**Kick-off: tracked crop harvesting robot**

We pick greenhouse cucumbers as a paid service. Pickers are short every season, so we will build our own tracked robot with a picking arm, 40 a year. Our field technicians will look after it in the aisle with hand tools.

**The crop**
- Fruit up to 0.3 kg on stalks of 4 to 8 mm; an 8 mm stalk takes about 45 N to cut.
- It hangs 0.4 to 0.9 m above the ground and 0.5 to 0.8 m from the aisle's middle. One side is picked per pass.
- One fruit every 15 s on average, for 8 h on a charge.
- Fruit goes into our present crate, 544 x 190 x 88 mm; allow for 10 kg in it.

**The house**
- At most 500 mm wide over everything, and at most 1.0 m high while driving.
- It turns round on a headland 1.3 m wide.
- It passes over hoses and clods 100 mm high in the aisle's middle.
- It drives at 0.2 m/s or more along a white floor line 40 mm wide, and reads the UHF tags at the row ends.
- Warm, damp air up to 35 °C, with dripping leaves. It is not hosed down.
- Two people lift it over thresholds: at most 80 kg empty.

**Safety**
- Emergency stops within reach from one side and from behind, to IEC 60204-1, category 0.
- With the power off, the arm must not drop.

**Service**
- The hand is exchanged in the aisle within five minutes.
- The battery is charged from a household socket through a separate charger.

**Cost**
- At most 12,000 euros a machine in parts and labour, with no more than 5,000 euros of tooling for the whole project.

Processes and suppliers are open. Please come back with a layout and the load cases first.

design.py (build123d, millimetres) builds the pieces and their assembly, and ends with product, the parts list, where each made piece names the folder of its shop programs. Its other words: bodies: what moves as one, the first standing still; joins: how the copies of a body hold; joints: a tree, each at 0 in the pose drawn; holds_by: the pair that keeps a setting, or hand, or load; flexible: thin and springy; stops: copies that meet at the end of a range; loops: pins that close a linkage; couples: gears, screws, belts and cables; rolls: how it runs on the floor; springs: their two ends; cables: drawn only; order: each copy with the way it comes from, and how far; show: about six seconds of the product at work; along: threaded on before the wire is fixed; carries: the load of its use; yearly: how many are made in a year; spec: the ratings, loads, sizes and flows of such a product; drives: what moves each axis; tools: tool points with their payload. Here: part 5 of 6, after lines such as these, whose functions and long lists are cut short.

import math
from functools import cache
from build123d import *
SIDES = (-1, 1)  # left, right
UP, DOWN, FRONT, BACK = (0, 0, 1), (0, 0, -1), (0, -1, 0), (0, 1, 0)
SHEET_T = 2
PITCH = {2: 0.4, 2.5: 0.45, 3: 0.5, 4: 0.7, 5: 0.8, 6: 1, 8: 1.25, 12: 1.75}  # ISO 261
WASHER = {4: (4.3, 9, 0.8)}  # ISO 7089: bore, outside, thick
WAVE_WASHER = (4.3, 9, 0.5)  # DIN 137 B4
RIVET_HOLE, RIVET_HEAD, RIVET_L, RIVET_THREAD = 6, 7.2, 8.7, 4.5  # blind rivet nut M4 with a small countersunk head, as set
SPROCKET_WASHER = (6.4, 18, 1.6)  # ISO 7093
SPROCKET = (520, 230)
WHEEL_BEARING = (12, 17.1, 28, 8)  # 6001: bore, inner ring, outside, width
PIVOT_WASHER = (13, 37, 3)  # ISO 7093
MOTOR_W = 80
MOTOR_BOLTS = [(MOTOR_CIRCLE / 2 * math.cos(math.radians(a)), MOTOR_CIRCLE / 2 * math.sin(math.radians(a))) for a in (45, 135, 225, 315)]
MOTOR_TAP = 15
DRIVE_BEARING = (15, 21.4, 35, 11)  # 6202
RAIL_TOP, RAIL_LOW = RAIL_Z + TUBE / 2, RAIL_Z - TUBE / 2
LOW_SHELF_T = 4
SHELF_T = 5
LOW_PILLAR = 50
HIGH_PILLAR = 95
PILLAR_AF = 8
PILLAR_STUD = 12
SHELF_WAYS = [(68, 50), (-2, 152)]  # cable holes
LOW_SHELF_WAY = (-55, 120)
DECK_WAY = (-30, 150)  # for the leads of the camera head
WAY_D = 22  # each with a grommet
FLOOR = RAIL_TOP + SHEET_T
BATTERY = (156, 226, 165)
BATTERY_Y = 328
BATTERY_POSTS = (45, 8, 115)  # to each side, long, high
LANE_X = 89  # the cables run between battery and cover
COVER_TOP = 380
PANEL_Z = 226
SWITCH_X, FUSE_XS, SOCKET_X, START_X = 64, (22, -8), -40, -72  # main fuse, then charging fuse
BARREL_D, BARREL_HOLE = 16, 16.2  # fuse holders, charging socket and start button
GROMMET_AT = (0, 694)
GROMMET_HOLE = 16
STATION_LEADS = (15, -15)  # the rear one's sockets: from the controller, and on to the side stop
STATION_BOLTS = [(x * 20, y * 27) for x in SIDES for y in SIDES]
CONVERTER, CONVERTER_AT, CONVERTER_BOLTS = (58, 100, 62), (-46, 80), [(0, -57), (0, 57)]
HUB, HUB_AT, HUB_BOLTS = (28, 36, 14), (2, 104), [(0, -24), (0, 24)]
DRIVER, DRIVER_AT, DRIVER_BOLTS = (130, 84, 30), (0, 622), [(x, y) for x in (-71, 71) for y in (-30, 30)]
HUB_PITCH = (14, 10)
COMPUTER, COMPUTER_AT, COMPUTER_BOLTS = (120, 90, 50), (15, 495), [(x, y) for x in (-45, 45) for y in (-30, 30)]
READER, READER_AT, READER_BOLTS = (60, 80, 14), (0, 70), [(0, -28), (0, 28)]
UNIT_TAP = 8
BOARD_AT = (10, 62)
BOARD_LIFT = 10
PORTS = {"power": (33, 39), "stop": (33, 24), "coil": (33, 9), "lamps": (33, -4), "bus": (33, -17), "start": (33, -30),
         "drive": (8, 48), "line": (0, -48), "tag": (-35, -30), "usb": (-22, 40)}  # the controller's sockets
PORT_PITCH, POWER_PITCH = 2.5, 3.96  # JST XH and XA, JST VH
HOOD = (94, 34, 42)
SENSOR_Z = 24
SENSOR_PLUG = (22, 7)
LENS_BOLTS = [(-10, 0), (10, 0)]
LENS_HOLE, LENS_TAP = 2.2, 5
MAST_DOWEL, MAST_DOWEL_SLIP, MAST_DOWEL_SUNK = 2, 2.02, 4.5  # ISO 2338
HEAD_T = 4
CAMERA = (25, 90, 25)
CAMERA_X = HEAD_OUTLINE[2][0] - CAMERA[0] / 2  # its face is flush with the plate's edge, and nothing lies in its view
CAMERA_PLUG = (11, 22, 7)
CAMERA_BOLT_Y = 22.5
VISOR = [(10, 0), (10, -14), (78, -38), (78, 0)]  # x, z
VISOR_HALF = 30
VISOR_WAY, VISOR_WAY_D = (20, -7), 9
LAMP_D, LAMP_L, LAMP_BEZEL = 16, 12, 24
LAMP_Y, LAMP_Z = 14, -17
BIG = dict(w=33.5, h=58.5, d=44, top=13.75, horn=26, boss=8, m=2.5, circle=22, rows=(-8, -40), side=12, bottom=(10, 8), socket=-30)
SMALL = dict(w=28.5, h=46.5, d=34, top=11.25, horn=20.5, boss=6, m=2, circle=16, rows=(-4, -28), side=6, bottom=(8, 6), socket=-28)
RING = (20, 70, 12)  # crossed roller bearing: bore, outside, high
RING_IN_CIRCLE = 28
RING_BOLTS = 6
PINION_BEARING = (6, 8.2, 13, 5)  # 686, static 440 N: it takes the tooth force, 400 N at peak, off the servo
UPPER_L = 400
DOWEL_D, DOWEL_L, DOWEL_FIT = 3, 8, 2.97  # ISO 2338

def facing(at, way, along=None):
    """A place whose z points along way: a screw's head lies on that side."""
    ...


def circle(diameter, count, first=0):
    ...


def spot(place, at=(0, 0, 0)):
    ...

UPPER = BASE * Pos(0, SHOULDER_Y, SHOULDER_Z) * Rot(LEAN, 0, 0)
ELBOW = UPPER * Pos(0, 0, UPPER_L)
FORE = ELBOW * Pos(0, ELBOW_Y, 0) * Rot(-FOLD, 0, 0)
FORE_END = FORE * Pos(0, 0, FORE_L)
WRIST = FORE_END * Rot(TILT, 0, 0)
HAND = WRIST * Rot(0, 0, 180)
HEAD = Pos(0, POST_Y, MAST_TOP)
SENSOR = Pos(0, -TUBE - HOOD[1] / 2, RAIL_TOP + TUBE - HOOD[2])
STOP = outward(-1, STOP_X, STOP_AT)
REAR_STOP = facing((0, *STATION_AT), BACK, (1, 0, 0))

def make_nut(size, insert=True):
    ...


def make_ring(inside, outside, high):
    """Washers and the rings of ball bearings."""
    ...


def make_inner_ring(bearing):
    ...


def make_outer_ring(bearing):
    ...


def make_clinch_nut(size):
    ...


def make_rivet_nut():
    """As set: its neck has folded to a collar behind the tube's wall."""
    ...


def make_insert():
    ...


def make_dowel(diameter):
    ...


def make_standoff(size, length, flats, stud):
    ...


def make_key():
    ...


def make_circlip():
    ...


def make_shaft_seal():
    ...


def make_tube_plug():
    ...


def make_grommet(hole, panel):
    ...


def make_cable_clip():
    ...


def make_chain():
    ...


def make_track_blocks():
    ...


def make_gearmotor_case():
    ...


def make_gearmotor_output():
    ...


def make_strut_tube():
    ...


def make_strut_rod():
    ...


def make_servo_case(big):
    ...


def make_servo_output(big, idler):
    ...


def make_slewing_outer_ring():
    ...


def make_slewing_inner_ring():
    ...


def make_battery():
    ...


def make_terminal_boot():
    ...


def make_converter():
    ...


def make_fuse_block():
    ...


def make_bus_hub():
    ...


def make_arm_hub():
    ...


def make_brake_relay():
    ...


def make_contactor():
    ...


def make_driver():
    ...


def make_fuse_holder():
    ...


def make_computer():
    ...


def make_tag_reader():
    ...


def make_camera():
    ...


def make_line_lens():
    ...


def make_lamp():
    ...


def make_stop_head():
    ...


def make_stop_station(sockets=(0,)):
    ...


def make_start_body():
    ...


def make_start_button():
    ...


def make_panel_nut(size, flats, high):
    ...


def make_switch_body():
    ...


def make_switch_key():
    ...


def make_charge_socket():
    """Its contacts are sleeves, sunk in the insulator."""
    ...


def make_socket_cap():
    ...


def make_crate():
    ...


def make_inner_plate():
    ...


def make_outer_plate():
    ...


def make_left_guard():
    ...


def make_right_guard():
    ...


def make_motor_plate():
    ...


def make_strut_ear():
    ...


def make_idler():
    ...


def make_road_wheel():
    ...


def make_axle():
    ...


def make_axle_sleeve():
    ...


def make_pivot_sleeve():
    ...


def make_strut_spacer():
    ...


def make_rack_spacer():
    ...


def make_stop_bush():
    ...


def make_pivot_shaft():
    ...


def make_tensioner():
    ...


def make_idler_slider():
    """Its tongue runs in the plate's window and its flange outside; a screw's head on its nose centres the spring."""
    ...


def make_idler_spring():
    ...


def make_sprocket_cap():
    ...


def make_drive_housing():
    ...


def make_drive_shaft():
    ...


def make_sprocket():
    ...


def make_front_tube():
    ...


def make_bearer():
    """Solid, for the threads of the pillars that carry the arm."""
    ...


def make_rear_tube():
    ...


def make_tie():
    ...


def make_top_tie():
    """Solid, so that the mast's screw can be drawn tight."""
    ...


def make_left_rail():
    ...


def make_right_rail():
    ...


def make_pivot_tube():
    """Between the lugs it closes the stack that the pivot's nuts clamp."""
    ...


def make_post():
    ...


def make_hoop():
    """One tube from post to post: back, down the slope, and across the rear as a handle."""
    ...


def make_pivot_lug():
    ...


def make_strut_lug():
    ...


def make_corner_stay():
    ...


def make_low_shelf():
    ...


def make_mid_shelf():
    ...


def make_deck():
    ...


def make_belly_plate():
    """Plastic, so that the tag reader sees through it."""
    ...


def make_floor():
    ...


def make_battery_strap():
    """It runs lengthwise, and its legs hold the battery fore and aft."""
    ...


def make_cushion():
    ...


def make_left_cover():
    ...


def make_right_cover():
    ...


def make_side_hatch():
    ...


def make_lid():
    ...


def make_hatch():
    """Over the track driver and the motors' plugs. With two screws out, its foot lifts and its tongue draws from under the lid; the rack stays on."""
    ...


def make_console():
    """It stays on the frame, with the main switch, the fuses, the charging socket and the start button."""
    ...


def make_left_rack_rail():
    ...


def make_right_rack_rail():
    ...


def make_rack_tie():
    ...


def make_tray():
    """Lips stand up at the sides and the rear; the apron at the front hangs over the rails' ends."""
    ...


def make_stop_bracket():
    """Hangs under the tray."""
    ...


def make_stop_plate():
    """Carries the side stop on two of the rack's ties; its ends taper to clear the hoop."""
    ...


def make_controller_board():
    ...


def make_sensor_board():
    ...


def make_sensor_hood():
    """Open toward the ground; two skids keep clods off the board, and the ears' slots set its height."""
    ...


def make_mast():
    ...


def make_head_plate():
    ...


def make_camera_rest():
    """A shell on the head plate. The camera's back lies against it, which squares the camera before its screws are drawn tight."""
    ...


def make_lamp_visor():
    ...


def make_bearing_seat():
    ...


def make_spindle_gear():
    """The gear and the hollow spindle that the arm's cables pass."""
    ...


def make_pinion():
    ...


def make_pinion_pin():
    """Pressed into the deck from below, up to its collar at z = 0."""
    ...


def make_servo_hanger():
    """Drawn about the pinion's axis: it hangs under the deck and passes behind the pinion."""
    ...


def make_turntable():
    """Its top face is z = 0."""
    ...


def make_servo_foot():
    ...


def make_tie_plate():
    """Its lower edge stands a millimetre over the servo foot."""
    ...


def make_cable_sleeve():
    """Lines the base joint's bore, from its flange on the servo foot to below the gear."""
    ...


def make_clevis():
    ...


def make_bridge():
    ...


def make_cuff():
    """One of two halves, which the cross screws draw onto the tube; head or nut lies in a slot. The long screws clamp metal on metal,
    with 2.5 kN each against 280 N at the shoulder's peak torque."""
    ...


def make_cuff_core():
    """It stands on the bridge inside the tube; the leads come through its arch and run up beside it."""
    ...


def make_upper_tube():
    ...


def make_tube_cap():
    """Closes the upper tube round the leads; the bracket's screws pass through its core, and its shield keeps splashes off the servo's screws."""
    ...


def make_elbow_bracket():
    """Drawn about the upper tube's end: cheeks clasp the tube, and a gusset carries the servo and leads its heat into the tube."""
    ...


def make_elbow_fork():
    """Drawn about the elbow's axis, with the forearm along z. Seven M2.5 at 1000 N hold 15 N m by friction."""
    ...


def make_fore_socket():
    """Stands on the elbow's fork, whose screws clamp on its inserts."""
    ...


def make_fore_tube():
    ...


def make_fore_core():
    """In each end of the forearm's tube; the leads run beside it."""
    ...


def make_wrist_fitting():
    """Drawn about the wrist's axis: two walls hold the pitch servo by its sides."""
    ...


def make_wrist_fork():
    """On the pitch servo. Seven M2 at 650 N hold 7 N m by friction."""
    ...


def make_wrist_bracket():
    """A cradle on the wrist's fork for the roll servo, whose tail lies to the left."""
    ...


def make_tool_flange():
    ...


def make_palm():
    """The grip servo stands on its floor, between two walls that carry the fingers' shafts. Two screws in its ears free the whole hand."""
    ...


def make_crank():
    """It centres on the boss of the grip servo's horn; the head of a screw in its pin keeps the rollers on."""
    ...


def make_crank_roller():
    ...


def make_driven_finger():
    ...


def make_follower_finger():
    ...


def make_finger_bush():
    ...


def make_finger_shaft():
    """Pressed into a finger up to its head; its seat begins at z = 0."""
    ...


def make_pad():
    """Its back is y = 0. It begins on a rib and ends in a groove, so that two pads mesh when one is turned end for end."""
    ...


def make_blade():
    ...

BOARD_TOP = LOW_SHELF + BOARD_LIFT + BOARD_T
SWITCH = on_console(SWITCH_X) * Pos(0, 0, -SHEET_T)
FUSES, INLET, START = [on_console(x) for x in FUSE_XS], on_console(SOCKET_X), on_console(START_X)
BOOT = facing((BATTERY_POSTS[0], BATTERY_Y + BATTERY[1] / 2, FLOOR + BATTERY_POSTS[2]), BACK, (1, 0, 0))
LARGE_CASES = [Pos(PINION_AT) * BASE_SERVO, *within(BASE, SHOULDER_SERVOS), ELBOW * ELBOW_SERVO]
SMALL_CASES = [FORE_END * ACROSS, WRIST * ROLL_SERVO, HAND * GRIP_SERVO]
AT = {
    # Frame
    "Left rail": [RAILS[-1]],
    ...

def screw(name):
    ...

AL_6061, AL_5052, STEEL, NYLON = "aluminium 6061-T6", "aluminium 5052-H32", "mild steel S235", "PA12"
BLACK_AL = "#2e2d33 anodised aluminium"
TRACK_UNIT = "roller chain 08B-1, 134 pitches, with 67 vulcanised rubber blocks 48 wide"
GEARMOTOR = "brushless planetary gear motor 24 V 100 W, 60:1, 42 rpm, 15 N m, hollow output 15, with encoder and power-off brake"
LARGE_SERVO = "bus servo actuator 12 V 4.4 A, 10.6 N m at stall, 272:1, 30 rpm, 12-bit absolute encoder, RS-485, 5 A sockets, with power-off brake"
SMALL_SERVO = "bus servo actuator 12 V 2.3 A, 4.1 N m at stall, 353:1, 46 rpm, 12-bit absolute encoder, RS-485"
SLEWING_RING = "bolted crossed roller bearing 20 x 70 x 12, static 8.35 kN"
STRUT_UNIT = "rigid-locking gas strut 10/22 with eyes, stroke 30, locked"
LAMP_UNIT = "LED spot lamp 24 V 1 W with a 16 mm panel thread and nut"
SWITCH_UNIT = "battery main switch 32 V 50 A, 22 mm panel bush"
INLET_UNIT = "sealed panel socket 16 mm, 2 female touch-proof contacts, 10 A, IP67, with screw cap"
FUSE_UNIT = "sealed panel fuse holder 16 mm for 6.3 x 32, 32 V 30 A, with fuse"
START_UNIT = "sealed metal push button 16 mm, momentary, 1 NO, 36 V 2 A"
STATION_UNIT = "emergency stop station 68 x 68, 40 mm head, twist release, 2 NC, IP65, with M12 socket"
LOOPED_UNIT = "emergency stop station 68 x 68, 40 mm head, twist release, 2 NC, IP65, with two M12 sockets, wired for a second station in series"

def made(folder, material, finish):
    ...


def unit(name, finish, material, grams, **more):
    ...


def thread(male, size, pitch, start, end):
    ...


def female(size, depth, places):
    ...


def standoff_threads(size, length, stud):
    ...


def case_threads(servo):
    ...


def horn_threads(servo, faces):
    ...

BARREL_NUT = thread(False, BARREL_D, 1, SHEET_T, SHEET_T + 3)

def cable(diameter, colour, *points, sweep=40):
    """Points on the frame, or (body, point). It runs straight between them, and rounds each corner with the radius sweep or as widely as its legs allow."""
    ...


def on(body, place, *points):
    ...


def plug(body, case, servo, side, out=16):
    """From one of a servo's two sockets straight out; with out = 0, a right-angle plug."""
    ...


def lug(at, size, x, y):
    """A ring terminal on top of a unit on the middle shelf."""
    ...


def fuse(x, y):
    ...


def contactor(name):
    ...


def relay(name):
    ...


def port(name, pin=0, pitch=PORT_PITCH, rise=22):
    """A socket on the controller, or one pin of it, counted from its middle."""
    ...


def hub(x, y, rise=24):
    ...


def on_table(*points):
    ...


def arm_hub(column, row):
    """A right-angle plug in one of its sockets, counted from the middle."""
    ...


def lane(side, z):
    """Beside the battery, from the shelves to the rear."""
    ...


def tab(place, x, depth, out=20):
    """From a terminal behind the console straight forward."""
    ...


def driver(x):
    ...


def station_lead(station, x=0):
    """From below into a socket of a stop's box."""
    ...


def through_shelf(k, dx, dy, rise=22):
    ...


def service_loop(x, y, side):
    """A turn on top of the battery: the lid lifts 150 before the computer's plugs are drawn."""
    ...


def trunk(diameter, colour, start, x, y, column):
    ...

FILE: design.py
def up_the_arm(column, side, row, x):
    """From the arm hub in a loop to the bridge's notch, through the core's arch and up the tube to the cap."""
    y, z = (4.5, 32.5) if row else (0.3, 36.5)
    return [*arm_hub(column, -1), *on_table((8 * column, -72 + 5 * row, 14), (4 * column, -72 + 5 * row, 60)),
            *on("upper arm", UPPER, (2.2 * side, -42, z), (2.2 * side, y, z), (2.2 * side, y, 52), (7.5 * side, y, 63), (7.5 * side, y, 120),
                (x, -7.7, UPPER_L - 60))]


def down_the_forearm(k):
    """One of three side by side: out of the cap, in a loop beside the elbow, and through the forearm's tube."""
    x, y, z = 4 * k - 6, 3.8 * (1 - k), 17 + 4 * k
    return [*on("upper arm", ELBOW, (x, -7.7, z), (-36, 12, z)), *on("forearm", FORE, (-44, y, 4), (-40, y, 35.5), (-7.5, y, 35.5)),
            *on("forearm", FORE_END, (-7.5, y, -43), (-40, y, -43))]


MINUS = (-BATTERY_POSTS[0], BATTERY_Y + BATTERY[1] / 2 + BATTERY_POSTS[1] + 2.5, FLOOR + BATTERY_POSTS[2])
PLUS = spot(BOOT, (0, 0, BATTERY_POSTS[1] + 4))
PORT_Y, PORT_Z = COMPUTER_AT[1] - COMPUTER[1] / 2 + 5, COVER_TOP - 14
LAMP_BACK = VISOR[-1][0] - LAMP_L
CABLES = [
    # battery, main fuse, main switch, fuse block
    cable(4.5, "red", PLUS, (14, PLUS.Y, PLUS.Z), (14, 570, 290), (16, 620, 240), *tab(FUSES[0], -4, 48)[::-1], sweep=16),
    cable(4.5, "red", *tab(FUSES[0], 4, 48), (SWITCH_X - 11, 644, PANEL_Z), spot(SWITCH, (-11, 0, -40))),
    cable(4.5, "red", fuse(6, 18), (14, 62, 294), (74, 78, 294), (80, 130, 300), *lane(1, 300), (80, 570, 290), (76, 625, 236), *tab(SWITCH, 11, 40)[::-1]),
    cable(4.5, "black", fuse(-6, 18), (-13, 66, 296), (-13, 134, 304), *lane(-1, 300)[:-1], (-LANE_X, 468, 300), (-58, 468, 300), MINUS, sweep=16),
    # charging
    cable(2.5, "red", spot(FUSES[0], (-4, 2, -48)), (15, 650, PANEL_Z - 2), (FUSE_XS[1] + 4, 650, PANEL_Z), spot(FUSES[1], (4, 0, -48))),
    cable(2.5, "red", *tab(FUSES[1], -4, 48, 14), (SOCKET_X + 3.5, 650, PANEL_Z), spot(INLET, (3.5, 0, -18))),
    cable(2.5, "black", *tab(INLET, -3.5, 18, 60), (-40, 570, 290), (-36, 476, 304), MINUS),
    # track rail
    cable(4.5, "red", fuse(6, -18), (26, -18, 290), (72, -18, 290), (72, 60, 320), contactor("track in")),
    cable(4.5, "red", contactor("track out"), (62, 142, 315), *lane(1, 290), (66, 545, 282), *driver(30)[::-1]),
    cable(4.5, "black", MINUS, (-44, 480, 286), (-32, 560, 280), *driver(-30)[::-1]),
    *[cable(7, "black", (s * 48, SPROCKET[0], SPROCKET[1] + MOTOR_W / 2), (s * 48, SPROCKET[0], 302), (s * 54, DRIVER_AT[1] - 32, 302), driver(s * 54)[0])
      for s in SIDES],
    # logic rail
    cable(2.5, "red", fuse(6, -6), (40, 18, 284), *through_shelf(0, -3, -4)[::-1], *port("power", -0.5, POWER_PITCH)[::-1]),
    cable(2.5, "black", fuse(-6, -6), (-1, 8, 292), (14, 8, 291), (44, 14, 284), *through_shelf(0, 3, -4)[::-1], *port("power", 0.5, POWER_PITCH)[::-1]),
    *[cable(2.5, colour, *start, (22 + s, 56, 288), (24 + s, 150, 306 + s), (72, 172, 312 + s), (LANE_X, 205, 312 + s), (LANE_X, 290, 345 + s), (LANE_X, 350, 345 + s),
            (LANE_X, 409, 360 + s), (22, 409, 360 + s), (22, 361, 364 + s), (50 - s, 361, 370 + s), (50 - s, PORT_Y - 20, PORT_Z), (50 - s, PORT_Y, PORT_Z))
      for colour, s, start in (("red", 1.3, [fuse(6, -6), (13, 20, 289)]), ("black", -1.3, [fuse(-6, -6), (-1, 20, 292), (11, 22, 290)]))],
    # stop circuit: four cores to the rear button and on to the side one, a pair to the start button, the sense wires of both poles, and the two coils
    cable(4, "white", *port("stop"), (-30, 150, 243), *lane(-1, 243), (-84, 470, 300), (-63, 474, 335), (-63, 556, 335), (-20, 580, 300), (-14, 630, 240),
          (*GROMMET_AT, 238), (*GROMMET_AT, 290), *station_lead(REAR_STOP, STATION_LEADS[0]), sweep=14),
    cable(4, "white", *station_lead(REAR_STOP, STATION_LEADS[1])[::-1], (-115, 700, 305), *station_lead(STOP), sweep=14),
    *[cable(2, "white", *port("start", -s / 2), (20, 110, 250 + s), (-40, 150, 250 + s), (-70, 176, 250 + s), *lane(-1, 255 + s)[1:-1], (-LANE_X, 440, 255 + s),
            (-80, 474, 280 + s), (-78, 570, 280 + s), (START_X + 4 * s, 625, 236), *tab(START, 4 * s, 33)[::-1]) for s in SIDES],
    *[cable(2, "white", *port("coil", k - 1.5, rise=30), *through_shelf(0, 3 * k - 4.5, 4, 32), (44 + 5 * k, 78, 328), (44 + 5 * k, 96, 330), contactor(name))
      for k, name in enumerate(("arm out", "track out", "coil +", "coil -"))],
    *[cable(2, "white", contactor(name), (x, 140, 322), (20, y, 318), (-30, y, 312), relay(name)) for name, x, y in (("coil +", 36, 164), ("coil -", 70, 168))],
    # signals
    cable(3, "white", *port("bus"), *through_shelf(1, 0, 0)[:1], (*SHELF_WAYS[1], 302), *hub(1, 0, 26)[::-1]),
    cable(5, "grey", *port("drive"), (56, 150, 242), *lane(1, 236)[:-1], (LANE_X, 440, 236), (78, 470, 279), (4, 540, 279), *driver(0)[::-1]),
    cable(4, "black", (BOARD_AT[0] + PORTS["usb"][0], BOARD_AT[1] + PORTS["usb"][1], BOARD_TOP + 7), (-12, 150, 228), (22, 204, 260), (22, 204, 360),
          *service_loop(22, 280, 1), (15, PORT_Y - 30, PORT_Z), (15, PORT_Y, PORT_Z), sweep=14),
    cable(4, "white", *port("line"), spot(SENSOR, (*SENSOR_PLUG, HOOD[2] + 44)), spot(SENSOR, (*SENSOR_PLUG, SENSOR_Z))),
    cable(4, "black", *port("tag"), (*LOW_SHELF_WAY, BOARD_TOP + 22), (*LOW_SHELF_WAY, RAIL_LOW + 8), (-50, 96, RAIL_LOW + 8), (-READER[0] / 2, 96, RAIL_LOW + 8),
          sweep=14),
    # camera head: down beside the mast and through the deck, so that no lead passes the lid
    cable(4, "black", *on("frame", HEAD, *[(CAMERA_X - 4, CAMERA[1] / 2 + CAMERA_PLUG[1] + y, HEAD_T + CAMERA[2] / 2) for y in (-1, 20)],
                          (0, 76, -40), (-14, 10, -110)),
          (DECK_WAY[0] + 3, DECK_WAY[1], 430), (DECK_WAY[0] + 3, DECK_WAY[1], 336), (-24, 205, 332), (-24, 205, 360), *service_loop(-24, 280, -1),
          (-20, PORT_Y - 30, PORT_Z), (-20, PORT_Y, PORT_Z), sweep=14),
    cable(3, "black", *on("frame", HEAD, (LAMP_BACK, LAMP_Y, LAMP_Z), (54, 10, -15), *[(VISOR_WAY[0], y, VISOR_WAY[1]) for y in (6, VISOR_HALF + 16)],
                          (-18, 10, -100)),
          (DECK_WAY[0] - 3, DECK_WAY[1], 430), (DECK_WAY[0] - 3, DECK_WAY[1], 330), (SHELF_WAYS[1][0] - 4, SHELF_WAYS[1][1], 306),
          *through_shelf(1, -4, 0)[:1], *port("lamps")[::-1], sweep=12),
    cable(3, "black", *on("frame", HEAD, (LAMP_BACK, -LAMP_Y, LAMP_Z), (52, -LAMP_Y + 3, LAMP_Z), (52, LAMP_Y - 5, LAMP_Z - 4),
                          (LAMP_BACK, LAMP_Y - 3, LAMP_Z - 4))),  # from lamp to lamp
    # arm rail: contactor, converter, brake relay, bus hub
    cable(4.5, "red", fuse(6, 6), (9, 34, 297), (9, 52, 299), (36, 80, 320), contactor("arm in")),
    cable(4.5, "red", contactor("arm out"), (24, 126, 324), (-10, 122, 331), lug(CONVERTER_AT, CONVERTER, 18, 42)),
    cable(4.5, "black", fuse(-6, 6), (-12, 44, 334), (-40, 90, 334), lug(CONVERTER_AT, CONVERTER, 6, 42)),
    *[cable(3.5, colour, lug(CONVERTER_AT, CONVERTER, x, 42), (CONVERTER_AT[0] + x, 146, 330), relay(to))
      for colour, x, to in (("black", -18, "break"), ("red", -6, "make"))],
    cable(3.5, "red", relay("common"), (-16, 150, 298), (4, 134, 290), lug(HUB_AT, HUB, 7, 10)),
    cable(3.5, "black", lug(CONVERTER_AT, CONVERTER, -18, 42), (-50, 138, 332), (-8, 138, 316), lug(HUB_AT, HUB, -7, 10)),
    # base servo, trunk, shoulder servos
    cable(4, "black", *hub(1, -1, 28), *plug("frame", LARGE_CASES[0], BIG, 1, 0)),
    *[trunk(3.5, colour, [(at[0] + dx, *at[1:]) for at in hub(-1, -1, 34)], x, y, dx / HUB_PITCH[0] - 0.5)
      for colour, dx, x, y in (("red", -2, -3.3, 1), ("black", 2, 0, -1.5))],
    trunk(3, "white", hub(-1, 0, 40), 3.3, 1, 0.5),
    *[cable(4, "black", *arm_hub(1.5 * s, 1), *on_table((s * 26, -10, 14)), *plug("turntable", LARGE_CASES[1 + (s > 0)], BIG, -s, 0)) for s in SIDES],
    # elbow, wrist, roll and grip servos
    cable(4, "black", *up_the_arm(1.5, 1, 1, 6), *on("upper arm", ELBOW, (6, -7.7, 24)), *plug("upper arm", LARGE_CASES[3], BIG, -1, 0), sweep=13),
    cable(3.5, "white", *up_the_arm(-1.5, -1, 1, -6), *down_the_forearm(0), *on("forearm", FORE_END, (-48, 32, -34), (-24, 32, -30)),
          *plug("forearm", SMALL_CASES[0], SMALL, 1, 0), sweep=12),
    cable(3.5, "white", *up_the_arm(-0.5, -1, 0, -2), *down_the_forearm(1), *on("forearm", FORE_END, (-44, 0, -8)),
          *plug("wrist", SMALL_CASES[1], SMALL, -1, 24)[::-1], sweep=12),
    cable(3.5, "white", *up_the_arm(0.5, 1, 0, 2), *down_the_forearm(2), *on("forearm", FORE_END, (-50, -4, -8)), *on("wrist", WRIST, (-42, 26, 24), (-48, 40, 54)),
          *on("hand", HAND, (30, -50, 92)), *plug("hand", SMALL_CASES[2], SMALL, -1, 26)[::-1], sweep=12),
]

if __name__ == "__main__":
    assembly = Compound(children=[
        *[place * make_left_rail() for place in AT["Left rail"]],  # Left rail
        *[place * make_right_rail() for place in AT["Right rail"]],  # Right rail
        *[place * make_front_tube() for place in AT["Front tube"]],  # Front tube
        *[place * make_rear_tube() for place in AT["Rear tube"]],  # Rear tube
        *[place * make_bearer() for place in AT["Bearer"]],  # Bearer
        *[place * make_tie() for place in AT["Tie"]],  # Tie
        *[place * make_top_tie() for place in AT["Top tie"]],  # Top tie
        *[place * make_post() for place in AT["Post"]],  # Post
        *[place * make_hoop() for place in AT["Hoop"]],  # Hoop
        *[place * make_pivot_lug() for place in AT["Pivot lug"]],  # Pivot lug
        *[place * make_pivot_tube() for place in AT["Pivot tube"]],  # Pivot tube
        *[place * make_strut_lug() for place in AT["Strut lug"]],  # Strut lug
        *[place * make_tube_plug() for place in AT["Tube plug"]],  # Tube plug
        *[place * make_rivet_nut() for place in AT["Rivet nut"]],  # Rivet nut
        *[place * make_pivot_shaft() for place in AT["Pivot shaft"]],  # Pivot shaft
        *[place * make_pivot_sleeve() for place in AT["Pivot sleeve"]],  # Pivot sleeve
        *[place * make_ring(*PIVOT_WASHER) for place in AT["Pivot washer"]],  # Pivot washer
        *[place * make_nut(12) for place in AT["Pivot nut"]],  # Pivot nut
        *[place * make_strut_tube() for place in AT["Strut tube"]],  # Strut tube
        *[place * make_strut_rod() for place in AT["Strut rod"]],  # Strut rod
        *[place * make_strut_spacer() for place in AT["Strut spacer"]],  # Strut spacer
        *[place * screw("Strut top screw") for place in AT["Strut top screw"]],  # Strut top screw
        *[place * screw("Strut low screw") for place in AT["Strut low screw"]],  # Strut low screw
        *[place * make_nut(8) for place in AT["Strut nut"]],  # Strut nut
        *[place * make_inner_plate() for place in AT["Inner plate"]],  # Inner plate
        *[place * make_outer_plate() for place in AT["Outer plate"]],  # Outer plate
        *[place * make_motor_plate() for place in AT["Motor plate"]],  # Motor plate
        *[place * make_strut_ear() for place in AT["Strut ear"]],  # Strut ear
        *[place * make_clinch_nut(6) for place in AT["Plate nut"]],  # Plate nut
        *[place * screw("Plate screw") for place in AT["Plate screw"]],  # Plate screw
        *[place * make_chain() for place in AT["Chain"]],  # Chain
        *[place * make_track_blocks() for place in AT["Track blocks"]],  # Track blocks
        *[place * make_idler() for place in AT["Idler"]],  # Idler
        *[place * make_road_wheel() for place in AT["Road wheel"]],  # Road wheel
        *[place * make_axle() for place in AT["Axle"]],  # Axle
        *[place * make_axle_sleeve() for place in AT["Axle sleeve"]],  # Axle sleeve
        *[place * make_inner_ring(WHEEL_BEARING) for place in AT["Wheel bearing inner ring"]],  # Wheel bearing inner ring
        *[place * make_outer_ring(WHEEL_BEARING) for place in AT["Wheel bearing outer ring"]],  # Wheel bearing outer ring
        *[place * screw("Axle screw") for place in AT["Axle screw"]],  # Axle screw
        *[place * make_idler_slider() for place in AT["Idler slider"]],  # Idler slider
        *[place * screw("Slider screw") for place in AT["Slider screw"]],  # Slider screw
        *[place * screw("Spring screw") for place in AT["Spring screw"]],  # Spring screw
        *[place * make_idler_spring() for place in AT["Idler spring"]],  # Idler spring
        *[place * make_left_guard() for place in AT["Left guard"]],  # Left guard
        *[place * make_right_guard() for place in AT["Right guard"]],  # Right guard
        *[place * make_stop_bush() for place in AT["Guard spacer"]],  # Guard spacer
        *[place * screw("Guard screw") for place in AT["Guard screw"]],  # Guard screw
        *[place * make_tensioner() for place in AT["Tensioner"]],  # Tensioner
        *[place * screw("Idler screw") for place in AT["Idler screw"]],  # Idler screw
        *[place * screw("Jack screw") for place in AT["Jack screw"]],  # Jack screw
        *[place * make_nut(5, False) for place in AT["Jack nut"]],  # Jack nut
        *[place * make_drive_housing() for place in AT["Drive housing"]],  # Drive housing
        *[place * make_gearmotor_case() for place in AT["Gearmotor case"]],  # Gearmotor case
        *[place * make_gearmotor_output() for place in AT["Gearmotor output"]],  # Gearmotor output
        *[place * screw("Motor screw") for place in AT["Motor screw"]],  # Motor screw
        *[place * make_inner_ring(DRIVE_BEARING) for place in AT["Drive bearing inner ring"]],  # Drive bearing inner ring
        *[place * make_outer_ring(DRIVE_BEARING) for place in AT["Drive bearing outer ring"]],  # Drive bearing outer ring
        *[place * make_drive_shaft() for place in AT["Drive shaft"]],  # Drive shaft
        *[place * make_circlip() for place in AT["Circlip"]],  # Circlip
        *[place * make_shaft_seal() for place in AT["Shaft seal"]],  # Shaft seal
        *[place * make_key() for place in AT["Key"]],  # Key
        *[place * make_sprocket() for place in AT["Sprocket"]],  # Sprocket
        *[place * make_sprocket_cap() for place in AT["Sprocket cap"]],  # Sprocket cap
        *[place * make_ring(*SPROCKET_WASHER) for place in AT["Sprocket washer"]],  # Sprocket washer
        *[place * screw("Sprocket screw") for place in AT["Sprocket screw"]],  # Sprocket screw
        *[place * make_belly_plate() for place in AT["Belly plate"]],  # Belly plate
        *[place * screw("Belly screw") for place in AT["Belly screw"]],  # Belly screw
        *[place * make_tag_reader() for place in AT["Tag reader"]],  # Tag reader
        *[place * screw("Reader screw") for place in AT["Reader screw"]],  # Reader screw
        *[place * make_sensor_hood() for place in AT["Sensor hood"]],  # Sensor hood
        *[place * screw("Hood screw") for place in AT["Hood screw"]],  # Hood screw
        *[place * screw("Hood tie screw") for place in AT["Hood tie screw"]],  # Hood tie screw
        *[place * make_sensor_board() for place in AT["Line sensor board"]],  # Line sensor board
        *[place * make_line_lens() for place in AT["Line lens"]],  # Line lens
        *[place * screw("Lens screw") for place in AT["Lens screw"]],  # Lens screw
        *[place * screw("Sensor screw") for place in AT["Sensor screw"]],  # Sensor screw
        *[place * make_low_shelf() for place in AT["Low shelf"]],  # Low shelf
        *[place * make_grommet(WAY_D, LOW_SHELF_T) for place in AT["Low grommet"]],  # Low grommet
        *[place * make_standoff(5, LOW_PILLAR, PILLAR_AF, PILLAR_STUD) for place in AT["Low pillar"]],  # Low pillar
        *[place * make_standoff(3, BOARD_LIFT, 5.5, 6) for place in AT["Board standoff"]],  # Board standoff
        *[place * make_controller_board() for place in AT["Controller board"]],  # Controller board
        *[place * screw("Board screw") for place in AT["Board screw"]],  # Board screw
        *[place * make_mid_shelf() for place in AT["Middle shelf"]],  # Middle shelf
        *[place * make_grommet(WAY_D, SHELF_T) for place in AT["Shelf grommet"]],  # Shelf grommet
        *[place * make_standoff(5, HIGH_PILLAR, PILLAR_AF, PILLAR_STUD) for place in AT["High pillar"]],  # High pillar
        *[place * make_converter() for place in AT["Converter"]],  # Converter
        *[place * make_fuse_block() for place in AT["Fuse block"]],  # Fuse block
        *[place * make_bus_hub() for place in AT["Bus hub"]],  # Bus hub
        *[place * make_contactor() for place in AT["Contactor"]],  # Contactor
        *[place * make_brake_relay() for place in AT["Brake relay"]],  # Brake relay
        *[place * screw("Unit screw") for place in AT["Unit screw"]],  # Unit screw
        *[place * make_corner_stay() for place in AT["Corner stay"]],  # Corner stay
        *[place * screw("Stay foot screw") for place in AT["Stay foot screw"]],  # Stay foot screw
        *[place * screw("Stay top screw") for place in AT["Stay top screw"]],  # Stay top screw
        *[place * make_deck() for place in AT["Deck"]],  # Deck
        *[place * screw("Deck screw") for place in AT["Deck screw"]],  # Deck screw
        *[place * make_floor() for place in AT["Floor"]],  # Floor
        *[place * make_clinch_nut(4) for place in AT["Floor nut"]],  # Floor nut
        *[place * screw("Floor screw") for place in AT["Floor screw"]],  # Floor screw
        *[place * make_stop_bush() for place in AT["Stop bush"]],  # Stop bush
        *[place * screw("Battery stop screw") for place in AT["Battery stop screw"]],  # Battery stop screw
        *[place * make_battery() for place in AT["Battery"]],  # Battery
        *[place * make_terminal_boot() for place in AT["Terminal boot"]],  # Terminal boot
        *[place * make_battery_strap() for place in AT["Battery strap"]],  # Battery strap
        *[place * make_cushion() for place in AT["Cushion"]],  # Cushion
        *[place * screw("Strap screw") for place in AT["Strap screw"]],  # Strap screw
        *[place * make_driver() for place in AT["Track driver"]],  # Track driver
        *[place * screw("Floor unit screw") for place in AT["Floor unit screw"]],  # Floor unit screw
        *[place * make_left_cover() for place in AT["Left cover"]],  # Left cover
        *[place * make_right_cover() for place in AT["Right cover"]],  # Right cover
        *[place * make_clinch_nut(5) for place in AT["Cover nut"]],  # Cover nut
        *[place * make_cable_clip() for place in AT["Cable clip"]],  # Cable clip
        *[place * screw("Cover screw") for place in AT["Cover screw"]],  # Cover screw
        *[place * make_side_hatch() for place in AT["Side hatch"]],  # Side hatch
        *[place * make_clinch_nut(4) for place in AT["Side hatch nut"]],  # Side hatch nut
        *[place * screw("Side hatch screw") for place in AT["Side hatch screw"]],  # Side hatch screw
        *[place * make_lid() for place in AT["Lid"]],  # Lid
        *[place * screw("Lid screw") for place in AT["Lid screw"]],  # Lid screw
        *[place * make_hatch() for place in AT["Hatch"]],  # Hatch
        *[place * make_clinch_nut(4) for place in AT["Hatch nut"]],  # Hatch nut
        *[place * screw("Hatch screw") for place in AT["Hatch screw"]],  # Hatch screw
        *[place * make_console() for place in AT["Console"]],  # Console
        *[place * screw("Console screw") for place in AT["Console screw"]],  # Console screw
        *[place * make_grommet(GROMMET_HOLE, SHEET_T) for place in AT["Grommet"]],  # Grommet
        *[place * make_computer() for place in AT["Computer"]],  # Computer
        *[place * screw("Computer screw") for place in AT["Computer screw"]],  # Computer screw
        *[place * make_switch_body() for place in AT["Main switch body"]],  # Main switch body
        *[place * make_panel_nut(22, 27, 6) for place in AT["Main switch nut"]],  # Main switch nut
        *[place * make_switch_key() for place in AT["Main switch key"]],  # Main switch key
        *[place * make_charge_socket() for place in AT["Charge socket"]],  # Charge socket
        *[place * make_panel_nut(BARREL_D, 18, 3) for place in AT["Charge socket nut"]],  # Charge socket nut
        *[place * make_socket_cap() for place in AT["Charge socket cap"]],  # Charge socket cap
        *[place * make_fuse_holder() for place in AT["Fuse holder"]],  # Fuse holder
        *[place * make_panel_nut(BARREL_D, 18, 3) for place in AT["Fuse holder nut"]],  # Fuse holder nut
        *[place * make_start_body() for place in AT["Start button body"]],  # Start button body
        *[place * make_start_button() for place in AT["Start button"]],  # Start button
        *[place * make_panel_nut(BARREL_D, 18, 3) for place in AT["Start button nut"]],  # Start button nut
        *[place * make_left_rack_rail() for place in AT["Left rack rail"]],  # Left rack rail
        *[place * make_right_rack_rail() for place in AT["Right rack rail"]],  # Right rack rail
        *[place * make_rack_tie() for place in AT["Rack tie"]],  # Rack tie
        *[place * screw("Rack tie screw") for place in AT["Rack tie screw"]],  # Rack tie screw
        *[place * make_stop_bush() for place in AT["Stop plate spacer"]],  # Stop plate spacer
        *[place * make_stop_plate() for place in AT["Stop plate"]],  # Stop plate
        *[place * screw("Stop plate screw") for place in AT["Stop plate screw"]],  # Stop plate screw
        *[place * make_stop_station() for place in AT["Side stop box"]],  # Side stop box
        *[place * make_stop_head() for place in AT["Side stop head"]],  # Side stop head
        *[place * screw("Side stop screw") for place in AT["Side stop screw"]],  # Side stop screw
        *[place * make_rack_spacer() for place in AT["Rack spacer"]],  # Rack spacer
        *[place * make_tray() for place in AT["Tray"]],  # Tray
        *[place * screw("Rack screw") for place in AT["Rack screw"]],  # Rack screw
        *[place * screw("Crate stop screw") for place in AT["Crate stop screw"]],  # Crate stop screw
        *[place * make_crate() for place in AT["Crate"]],  # Crate
        *[place * make_stop_bracket() for place in AT["Stop bracket"]],  # Stop bracket
        *[place * make_clinch_nut(4) for place in AT["Stop bracket nut"]],  # Stop bracket nut
        *[place * screw("Stop bracket screw") for place in AT["Stop bracket screw"]],  # Stop bracket screw
        *[place * make_stop_station(STATION_LEADS) for place in AT["Rear stop box"]],  # Rear stop box
        *[place * make_stop_head() for place in AT["Rear stop head"]],  # Rear stop head
        *[place * screw("Rear stop screw") for place in AT["Rear stop screw"]],  # Rear stop screw
        *[place * make_mast() for place in AT["Mast"]],  # Mast
        *[place * make_dowel(MAST_DOWEL) for place in AT["Mast dowel"]],  # Mast dowel
        *[place * screw("Mast foot screw") for place in AT["Mast foot screw"]],  # Mast foot screw
        *[place * make_head_plate() for place in AT["Head plate"]],  # Head plate
        *[place * screw("Mast top screw") for place in AT["Mast top screw"]],  # Mast top screw
        *[place * make_camera() for place in AT["Depth camera"]],  # Depth camera
        *[place * screw("Camera screw") for place in AT["Camera screw"]],  # Camera screw
        *[place * make_camera_rest() for place in AT["Camera rest"]],  # Camera rest
        *[place * make_lamp_visor() for place in AT["Lamp visor"]],  # Lamp visor
        *[place * screw("Visor screw") for place in AT["Visor screw"]],  # Visor screw
        *[place * make_lamp() for place in AT["Lamp"]],  # Lamp
        *[place * make_panel_nut(LAMP_D, 18, 2) for place in AT["Lamp nut"]],  # Lamp nut
        *[place * make_bearing_seat() for place in AT["Bearing seat"]],  # Bearing seat
        *[place * make_slewing_outer_ring() for place in AT["Base bearing outer ring"]],  # Base bearing outer ring
        *[place * make_slewing_inner_ring() for place in AT["Base bearing inner ring"]],  # Base bearing inner ring
        *[place * screw("Base bearing screw") for place in AT["Base bearing screw"]],  # Base bearing screw
        *[place * make_spindle_gear() for place in AT["Spindle gear"]],  # Spindle gear
        *[place * screw("Spindle screw") for place in AT["Spindle screw"]],  # Spindle screw
        *[place * make_pinion() for place in AT["Pinion"]],  # Pinion
        *[place * screw("Pinion screw") for place in AT["Pinion screw"]],  # Pinion screw
        *[place * make_inner_ring(PINION_BEARING) for place in AT["Pinion bearing inner ring"]],  # Pinion bearing inner ring
        *[place * make_outer_ring(PINION_BEARING) for place in AT["Pinion bearing outer ring"]],  # Pinion bearing outer ring
        *[place * make_pinion_pin() for place in AT["Pinion pin"]],  # Pinion pin
        *[place * make_servo_hanger() for place in AT["Servo hanger"]],  # Servo hanger
        *[place * make_clinch_nut(4) for place in AT["Hanger nut"]],  # Hanger nut
        *[place * screw("Hanger screw") for place in AT["Hanger screw"]],  # Hanger screw
        *[place * screw("Base servo screw") for place in AT["Base servo screw"]],  # Base servo screw
        *[place * make_turntable() for place in AT["Turntable"]],  # Turntable
        *[place * screw("Turntable screw") for place in AT["Turntable screw"]],  # Turntable screw
        *[place * make_servo_foot() for place in AT["Servo foot"]],  # Servo foot
        *[place * screw("Foot screw") for place in AT["Foot screw"]],  # Foot screw
        *[place * make_cable_sleeve() for place in AT["Cable sleeve"]],  # Cable sleeve
        *[place * screw("Shoulder servo screw") for place in AT["Shoulder servo screw"]],  # Shoulder servo screw
        *[place * make_tie_plate() for place in AT["Tie plate"]],  # Tie plate
        *[place * screw("Tie plate screw") for place in AT["Tie plate screw"]],  # Tie plate screw
        *[place * make_arm_hub() for place in AT["Arm hub"]],  # Arm hub
        *[place * screw("Arm hub screw") for place in AT["Arm hub screw"]],  # Arm hub screw
        *[place * make_servo_case(True) for place in AT["Large servo case"]],  # Large servo case
        *[place * make_servo_output(True, False) for place in AT["Large servo horn"]],  # Large servo horn
        *[place * make_servo_output(True, True) for place in AT["Large servo horn and idler"]],  # Large servo horn and idler
        *[place * make_servo_case(False) for place in AT["Small servo case"]],  # Small servo case
        *[place * make_servo_output(False, True) for place in AT["Small servo horn and idler"]],  # Small servo horn and idler
        *[place * make_servo_output(False, False) for place in AT["Small servo horn"]],  # Small servo horn
        *[place * make_servo_case(False) for place in AT["Hand servo case"]],  # Hand servo case
        *[place * make_servo_output(False, False) for place in AT["Hand servo horn"]],  # Hand servo horn
        *[place * make_clevis() for place in AT["Clevis"]],  # Clevis
        *[place * make_clinch_nut(3) for place in AT["Clevis nut"]],  # Clevis nut
        *[place * screw("Clevis screw") for place in AT["Clevis screw"]],  # Clevis screw
        *[place * make_bridge() for place in AT["Bridge"]],  # Bridge
        *[place * screw("Bridge screw") for place in AT["Bridge screw"]],  # Bridge screw
        *[place * make_cuff() for place in AT["Cuff"]],  # Cuff
        *[place * make_ring(*WASHER[4]) for place in AT["Cuff washer"]],  # Cuff washer
        *[place * screw("Cuff screw") for place in AT["Cuff screw"]],  # Cuff screw
        *[place * make_upper_tube() for place in AT["Upper tube"]],  # Upper tube
        *[place * make_cuff_core() for place in AT["Cuff core"]],  # Cuff core
        *[place * screw("Cuff pin screw") for place in AT["Cuff pin screw"]],  # Cuff pin screw
        *[place * make_nut(4) for place in AT["Cuff nut"]],  # Cuff nut
        *[place * make_elbow_bracket() for place in AT["Elbow bracket"]],  # Elbow bracket
        *[place * screw("Elbow servo screw") for place in AT["Elbow servo screw"]],  # Elbow servo screw
        *[place * screw("Gusset screw") for place in AT["Gusset screw"]],  # Gusset screw
        *[place * screw("Elbow pin screw") for place in AT["Elbow pin screw"]],  # Elbow pin screw
        *[place * make_nut(4) for place in AT["Upper arm nut"]],  # Upper arm nut
        *[place * make_tube_cap() for place in AT["Tube cap"]],  # Tube cap
        *[place * make_elbow_fork() for place in AT["Elbow fork"]],  # Elbow fork
        *[place * screw("Fork screw") for place in AT["Fork screw"]],  # Fork screw
        *[place * make_fore_socket() for place in AT["Forearm socket"]],  # Forearm socket
        *[place * make_insert() for place in AT["Socket insert"]],  # Socket insert
        *[place * screw("Socket screw") for place in AT["Socket screw"]],  # Socket screw
        *[place * make_fore_tube() for place in AT["Forearm tube"]],  # Forearm tube
        *[place * make_fore_core() for place in AT["Forearm core"]],  # Forearm core
        *[place * screw("Forearm screw") for place in AT["Forearm screw"]],  # Forearm screw
        *[place * make_nut(3) for place in AT["Forearm nut"]],  # Forearm nut

        *[place * make_wrist_fitting() for place in AT["Wrist fitting"]],  # Wrist fitting
        *[place * screw("Wrist servo screw") for place in AT["Wrist servo screw"]],  # Wrist servo screw
        *[place * make_wrist_bracket() for place in AT["Wrist bracket"]],  # Wrist bracket
        *[place * make_wrist_fork() for place in AT["Wrist fork"]],  # Wrist fork
        *[place * make_clinch_nut(3) for place in AT["Wrist bracket nut"]],  # Wrist bracket nut
        *[place * screw("Wrist bracket screw") for place in AT["Wrist bracket screw"]],  # Wrist bracket screw
        *[place * screw("Wrist horn screw") for place in AT["Wrist horn screw"]],  # Wrist horn screw
        *[place * screw("Roll servo screw") for place in AT["Roll servo screw"]],  # Roll servo screw
        *[place * make_tool_flange() for place in AT["Tool flange"]],  # Tool flange
        *[place * screw("Flange screw") for place in AT["Flange screw"]],  # Flange screw
        *[place * make_dowel(DOWEL_D) for place in AT["Tool dowel"]],  # Tool dowel
        *[place * make_palm() for place in AT["Palm"]],  # Palm
        *[place * screw("Palm screw") for place in AT["Palm screw"]],  # Palm screw
        *[place * screw("Grip servo screw") for place in AT["Grip servo screw"]],  # Grip servo screw
        *[place * make_crank() for place in AT["Crank"]],  # Crank
        *[place * screw("Crank screw") for place in AT["Crank screw"]],  # Crank screw
        *[place * make_crank_roller() for place in AT["Crank roller"]],  # Crank roller
        *[place * screw("Roller screw") for place in AT["Roller screw"]],  # Roller screw
        *[place * make_driven_finger() for place in AT["Driven finger"]],  # Driven finger
        *[place * make_follower_finger() for place in AT["Follower finger"]],  # Follower finger
        *[place * make_finger_bush() for place in AT["Finger bush"]],  # Finger bush
        *[place * make_finger_shaft() for place in AT["Finger shaft"]],  # Finger shaft
        *[place * make_ring(*WASHER[4]) for place in AT["Shaft washer"]],  # Shaft washer
        *[place * make_ring(*WAVE_WASHER) for place in AT["Wave washer"]],  # Wave washer
        *[place * make_nut(4) for place in AT["Shaft nut"]],  # Shaft nut
        *[place * make_pad() for place in AT["Pad"]],  # Pad
        *[place * make_blade() for place in AT["Blade"]],  # Blade
        *[place * screw("Blade screw") for place in AT["Blade screw"]],  # Blade screw
    ])

product = {
    "name": "Tracked crop harvesting robot",
    "yearly": 40,
    "pieces": {
        "Left rail": made("left_rail", STEEL, "black paint"),
        "Right rail": made("right_rail", STEEL, "black paint"),
        "Front tube": made("front_tube", STEEL, "black paint"),
        "Rear tube": made("rear_tube", STEEL, "black paint"),
        "Bearer": made("bearer", STEEL, "black paint"),
        "Tie": made("tie", STEEL, "black paint"),
        "Top tie": made("top_tie", STEEL, "black paint"),
        "Post": made("post", STEEL, "#2c303c paint"),
        "Hoop": made("hoop", STEEL, "#2c303c paint"),
        "Pivot lug": made("pivot_lug", STEEL, "black paint"),
        "Pivot tube": made("pivot_tube", STEEL, "black paint"),
        "Strut lug": made("strut_lug", STEEL, "black paint"),
        "Tube plug": unit("tube end plug for tube 20 x 20 x 1-2", "black plastic", "LDPE", 2),
        "Rivet nut": unit("blind rivet nut M4, small countersunk head, sheet 0.5-3, steel", "zinc steel", "steel", 1.1, set=True,
                          threads=[thread(False, 4, PITCH[4], RIVET_THREAD - RIVET_L, -RIVET_L)]),
        "Pivot shaft": made("pivot_shaft", "steel C45", "zinc steel"),
        "Pivot sleeve": made("pivot_sleeve", AL_6061, "aluminium"),
        "Pivot washer": unit("large or penny washer ISO7093 M12, 37 x 3, zinc steel", "zinc steel", "steel", 22),
        "Pivot nut": {"bought": "ISO7040 M12"},
        "Strut tube": unit(STRUT_UNIT, "#2c303c paint", "steel", 150),
        "Strut rod": unit(STRUT_UNIT, "chrome", "steel", 90),
        "Strut spacer": made("strut_spacer", AL_6061, "aluminium"),
        "Strut nut": {"bought": "ISO7040 M8"},
        "Inner plate": made("inner_plate", STEEL, "zinc steel"),
        "Outer plate": made("outer_plate", STEEL, "#33383d paint"),
        "Motor plate": made("motor_plate", STEEL, "#33383d paint"),
        "Strut ear": made("strut_ear", STEEL, "#33383d paint"),
        "Plate nut": {"bought": "CLINCH M6"},
        "Chain": unit(TRACK_UNIT, "blackened steel", "steel", 1775),
        "Track blocks": unit(TRACK_UNIT, "#54484a rubber", "rubber NR", 1370),
        "Idler": made("idler", "acetal (POM)", "black plastic"),
        "Road wheel": made("road_wheel", "acetal (POM)", "black plastic"),
        "Axle": made("axle", "steel C45", "zinc steel"),
        "Axle sleeve": made("axle_sleeve", "steel C45", "zinc steel"),
        "Wheel bearing inner ring": {"bought": "BEARING 6001"},
        "Wheel bearing outer ring": {"bought": "BEARING 6001"},
        "Tensioner": made("tensioner", AL_6061, BLACK_AL),
        "Jack nut": {"bought": "ISO4032 M5"},
        "Idler slider": made("idler_slider", AL_6061, BLACK_AL),
        "Idler spring": made("idler_spring", "spring steel", "zinc steel"),
        "Left guard": made("left_guard", STEEL, "#33383d paint"),
        "Right guard": made("right_guard", STEEL, "#33383d paint"),
        "Guard spacer": made("stop_bush", AL_6061, "aluminium"),
        "Drive housing": made("drive_housing", AL_6061, BLACK_AL),
        "Gearmotor case": unit(GEARMOTOR, "dark grey paint", "aluminium", 3190, threads=female(6, MOTOR_TAP, [Pos(at) for at in MOTOR_BOLTS])),
        "Gearmotor output": unit(GEARMOTOR, "steel", "steel", 110),
        "Drive bearing inner ring": {"bought": "BEARING 6202"},
        "Drive bearing outer ring": {"bought": "BEARING 6202"},
        "Drive shaft": made("drive_shaft", "steel C45", "zinc steel"),
        "Circlip": unit("shaft circlip DIN 471 15 x 1, groove 14.3 x 1.1", "blackened steel", "spring steel", 0.7, flexible=True),
        "Shaft seal": unit("rotary shaft seal 20 x 35 x 7, type A, nbr", "black rubber", "rubber NBR", 10),
        "Key": unit("parallel key DIN6885 A 5 x 5 x 14, steel C45", "bright steel", "steel C45", 2.5),
        "Sprocket": made("sprocket", "steel C45", "zinc steel"),
        "Sprocket cap": made("sprocket_cap", AL_6061, "aluminium"),
        "Sprocket washer": unit("large or penny washer ISO7093 M6, 18 x 1.6, zinc steel", "zinc steel", "steel", 2.8),
        "Belly plate": made("belly_plate", "acetal (POM)", "white plastic"),
        "Tag reader": unit("UHF RFID tag reader 920 MHz, range 0.5 m, 5 V 0.2 A, serial", "black plastic", "ABS", 90,
                           threads=female(4, UNIT_TAP, [facing((*at, 0), DOWN) for at in READER_BOLTS])),
        "Sensor hood": made("sensor_hood", NYLON, "black plastic"),
        "Line sensor board": made("line_sensor_board", "FR4", "green plastic"),
        "Line lens": unit("M12 board lens 8 mm with a red band-pass filter, in a holder with holes 20 apart", BLACK_AL, "aluminium", 8,
                          threads=female(2, LENS_TAP, [facing((*at, 0), DOWN) for at in LENS_BOLTS])),
        "Low shelf": made("low_shelf", AL_6061, BLACK_AL),
        "Low grommet": unit("rubber grommet for a 22 mm hole, 4 mm panel", "black rubber", "rubber", 2.5, flexible=True),
        "Low pillar": unit("male-female hexagon standoff M5 x 50 + 12, 8 across flats, nickel-plated brass", "nickel", "brass", 24,
                           threads=standoff_threads(5, LOW_PILLAR, PILLAR_STUD)),
        "Board standoff": unit("male-female hexagon standoff M3 x 10 + 6, 5.5 across flats, brass", "brass", "brass", 2,
                               threads=standoff_threads(3, BOARD_LIFT, 6)),
        "Controller board": made("controller_board", "FR4", "red plastic"),
        "Middle shelf": made("middle_shelf", AL_6061, "aluminium"),
        "Shelf grommet": unit("rubber grommet for a 22 mm hole, 5 mm panel", "black rubber", "rubber", 2.7, flexible=True),
        "High pillar": unit("male-female hexagon standoff M5 x 95 + 12, 8 across flats, nickel-plated brass", "nickel", "brass", 45,
                            threads=standoff_threads(5, HIGH_PILLAR, PILLAR_STUD)),
        "Converter": unit("DC-DC converter 18-36 V to 12 V 25 A, potted", "#5f739f paint", "aluminium", 560),
        "Fuse block": unit("blade fuse block 32 V 50 A with negative bus, fuses 25 A, 15 A and 5 A", "white plastic", "PA6", 70),
        "Bus hub": unit("power and RS-485 hub for bus servos, 12 V 25 A on studs, XT30 outlet fused 20 A, servo socket fused 5 A", "black plastic", "ABS", 25),
        "Brake relay": unit("changeover relay 30 A, coil 24 V 1.8 W with suppressor", "black plastic", "PA6", 35),
        "Contactor": unit("two-pole DC contactor 32 V 2 x 30 A, coil 24 V 3 W with suppressor", "black plastic", "PA6", 190),
        "Corner stay": made("corner_stay", AL_6061, "aluminium"),
        "Deck": made("deck", AL_6061, "aluminium"),
        "Floor": made("floor", STEEL, "#33383d paint"),
        "Floor nut": {"bought": "CLINCH M4"},
        "Stop bush": made("stop_bush", AL_6061, "aluminium"),
        "Battery": unit("lithium iron phosphate battery 25.6 V 40 Ah, 40 A, with protection circuit and thermistor", "#23252b plastic", "ABS", 11000),
        "Terminal boot": unit("insulating boot for a 14 mm battery post", "red rubber", "rubber EPDM", 4),
        "Battery strap": made("battery_strap", STEEL, "zinc steel"),
        "Cushion": made("cushion", "foam", "dark grey foam"),
        "Track driver": unit("dual brushless motor driver 24 V 2 x 10 A with enable input, brake, speed and fault outputs",
                             BLACK_AL, "aluminium", 480),
        "Left cover": made("left_cover", STEEL, "#33383d paint"),
        "Right cover": made("right_cover", STEEL, "#33383d paint"),
        "Cover nut": {"bought": "CLINCH M5"},
        "Side hatch": made("side_hatch", AL_5052, "#33383d paint"),
        "Side hatch nut": {"bought": "CLINCH M4"},
        "Cable clip": unit("self-adhesive stand-off cable clip, to 5 mm", "white plastic", "PA6", 0.7),
        "Lid": made("lid", AL_5052, "white paint"),
        "Hatch": made("hatch", AL_5052, "white paint"),
        "Hatch nut": {"bought": "CLINCH M4"},
        "Console": made("console", AL_5052, "white paint"),
        "Grommet": unit("rubber grommet for a 16 mm hole, 2 mm panel", "black rubber", "rubber", 1.5, flexible=True),
        "Computer": unit("vision computer 9 to 36 V 30 W in a finned case, with mobile data modem", BLACK_AL, "aluminium", 900,
                         threads=female(4, UNIT_TAP, [Pos(at) for at in COMPUTER_BOLTS])),
        "Main switch body": unit(SWITCH_UNIT, "black plastic", "PA6", 80, threads=[thread(True, 22, 1.5, 0, 14)]),
        "Main switch nut": unit(SWITCH_UNIT, "black plastic", "PA6", 4, threads=[thread(False, 22, 1.5, SHEET_T, SHEET_T + 6)]),
        "Main switch key": unit(SWITCH_UNIT, "red plastic", "PA6", 5),
        "Charge socket": unit(INLET_UNIT, "black plastic", "PA6", 10, threads=[thread(True, BARREL_D, 1, -12, 0), thread(True, BARREL_D, 1, 2.5, 11.5)]),
        "Charge socket nut": unit(INLET_UNIT, "nickel", "brass", 2, threads=[BARREL_NUT]),
        "Charge socket cap": unit(INLET_UNIT, "black plastic", "PA6", 2, threads=[thread(False, BARREL_D, 1, 3.5, 11.5)]),
        "Fuse holder": unit(FUSE_UNIT, "black plastic", "PA6", 14, threads=[thread(True, BARREL_D, 1, -12, 0)]),
        "Fuse holder nut": unit(FUSE_UNIT, "nickel", "brass", 2, threads=[BARREL_NUT]),
        "Start button body": unit(START_UNIT, "stainless steel", "stainless steel", 14, threads=[thread(True, BARREL_D, 1, -15, 0)]),
        "Start button": unit(START_UNIT, "stainless steel", "stainless steel", 3),
        "Start button nut": unit(START_UNIT, "nickel", "brass", 2, threads=[BARREL_NUT]),
        "Left rack rail": made("left_rack_rail", "aluminium 6063-T6", "white paint"),
        "Right rack rail": made("right_rack_rail", "aluminium 6063-T6", "white paint"),
        "Rack tie": made("rack_tie", AL_6061, "aluminium"),
        "Rack spacer": made("rack_spacer", AL_6061, "aluminium"),
        "Stop plate spacer": made("stop_bush", AL_6061, "aluminium"),
        "Stop plate": made("stop_plate", AL_5052, "white paint"),
        "Side stop box": unit(STATION_UNIT, "yellow plastic", "PC", 170, threads=female(4, UNIT_TAP, [facing((*at, 0), DOWN) for at in STATION_BOLTS])),
        "Side stop head": unit(STATION_UNIT, "red plastic", "PA6", 14),
        "Tray": made("tray", AL_5052, "white paint"),
        "Crate": unit("harvest crate 544 x 190 x 88, polypropylene", "#4a4352 plastic", "PP", 600),
        "Stop bracket": made("stop_bracket", AL_5052, "white paint"),
        "Stop bracket nut": {"bought": "CLINCH M4"},
        "Rear stop box": unit(LOOPED_UNIT, "yellow plastic", "PC", 170, threads=female(4, UNIT_TAP, [facing((*at, 0), DOWN) for at in STATION_BOLTS])),
        "Rear stop head": unit(LOOPED_UNIT, "red plastic", "PA6", 14),
        "Mast": made("mast", "stainless steel 303", "stainless steel"),
        "Mast dowel": {"bought": "ISO2338 2x8"},
        "Head plate": made("head_plate", AL_6061, "aluminium"),
        "Depth camera": unit("infrared stereo depth camera 90 x 25 x 25, USB 5 V", "#5a5662 paint", "aluminium", 72,
                             threads=female(3, 6, [facing((0, s * CAMERA_BOLT_Y, 0), DOWN) for s in SIDES])),
        "Camera rest": made("camera_rest", NYLON, "#3d3846 plastic"),
        "Lamp visor": made("lamp_visor", NYLON, "#3d3846 plastic"),
        "Lamp": unit(LAMP_UNIT, "white plastic", "PC", 5, threads=[thread(True, LAMP_D, 1, -LAMP_L, 0)]),
        "Lamp nut": unit(LAMP_UNIT, "nickel", "brass", 1.4, threads=[thread(False, LAMP_D, 1, SHEET_T, SHEET_T + 2)]),
        "Bearing seat": made("bearing_seat", AL_6061, "#857a55 anodised aluminium"),
        "Base bearing outer ring": unit(SLEWING_RING, "ground steel", "bearing steel", 205),
        "Base bearing inner ring": unit(SLEWING_RING, "ground steel", "bearing steel", 85,
                                        threads=female(3, RING[2], [Pos(*at, RING[2]) for at in circle(RING_IN_CIRCLE, RING_BOLTS)])),
        "Spindle gear": made("spindle_gear", "aluminium 7075-T6", "aluminium"),
        "Pinion": made("pinion", "steel C45", "blackened steel"),
        "Pinion bearing inner ring": {"bought": "BEARING 686"},
        "Pinion bearing outer ring": {"bought": "BEARING 686"},
        "Pinion pin": made("pinion_pin", "stainless steel 303", "stainless steel"),
        "Servo hanger": made("servo_hanger", STEEL, "blackened steel"),
        "Hanger nut": {"bought": "CLINCH M4"},
        "Turntable": made("turntable", AL_6061, "aluminium"),
        "Servo foot": made("servo_foot", AL_6061, "aluminium"),
        "Cable sleeve": made("cable_sleeve", NYLON, "black plastic"),
        "Tie plate": made("tie_plate", AL_5052, "aluminium"),
        "Arm hub": unit("power and RS-485 hub for bus servos, 12 V 20 A by XT30, six keyed sockets fused 3 x 5 A and 3 x 3 A", "black plastic", "ABS", 25),
        "Large servo case": unit(LARGE_SERVO, "#2e2d33 plastic", "aluminium", 180, threads=case_threads(BIG)),
        "Large servo horn": unit(LARGE_SERVO, "aluminium", "aluminium", 15, threads=horn_threads(BIG, (1,))),
        "Large servo horn and idler": unit(LARGE_SERVO, "aluminium", "aluminium", 22, threads=horn_threads(BIG, SIDES)),
        "Small servo case": unit(SMALL_SERVO, "#2e2d33 plastic", "aluminium", 75, threads=case_threads(SMALL)),
        "Small servo horn and idler": unit(SMALL_SERVO, "aluminium", "aluminium", 11, threads=horn_threads(SMALL, SIDES)),
        "Small servo horn": unit(SMALL_SERVO, "aluminium", "aluminium", 7, threads=horn_threads(SMALL, (1,))),
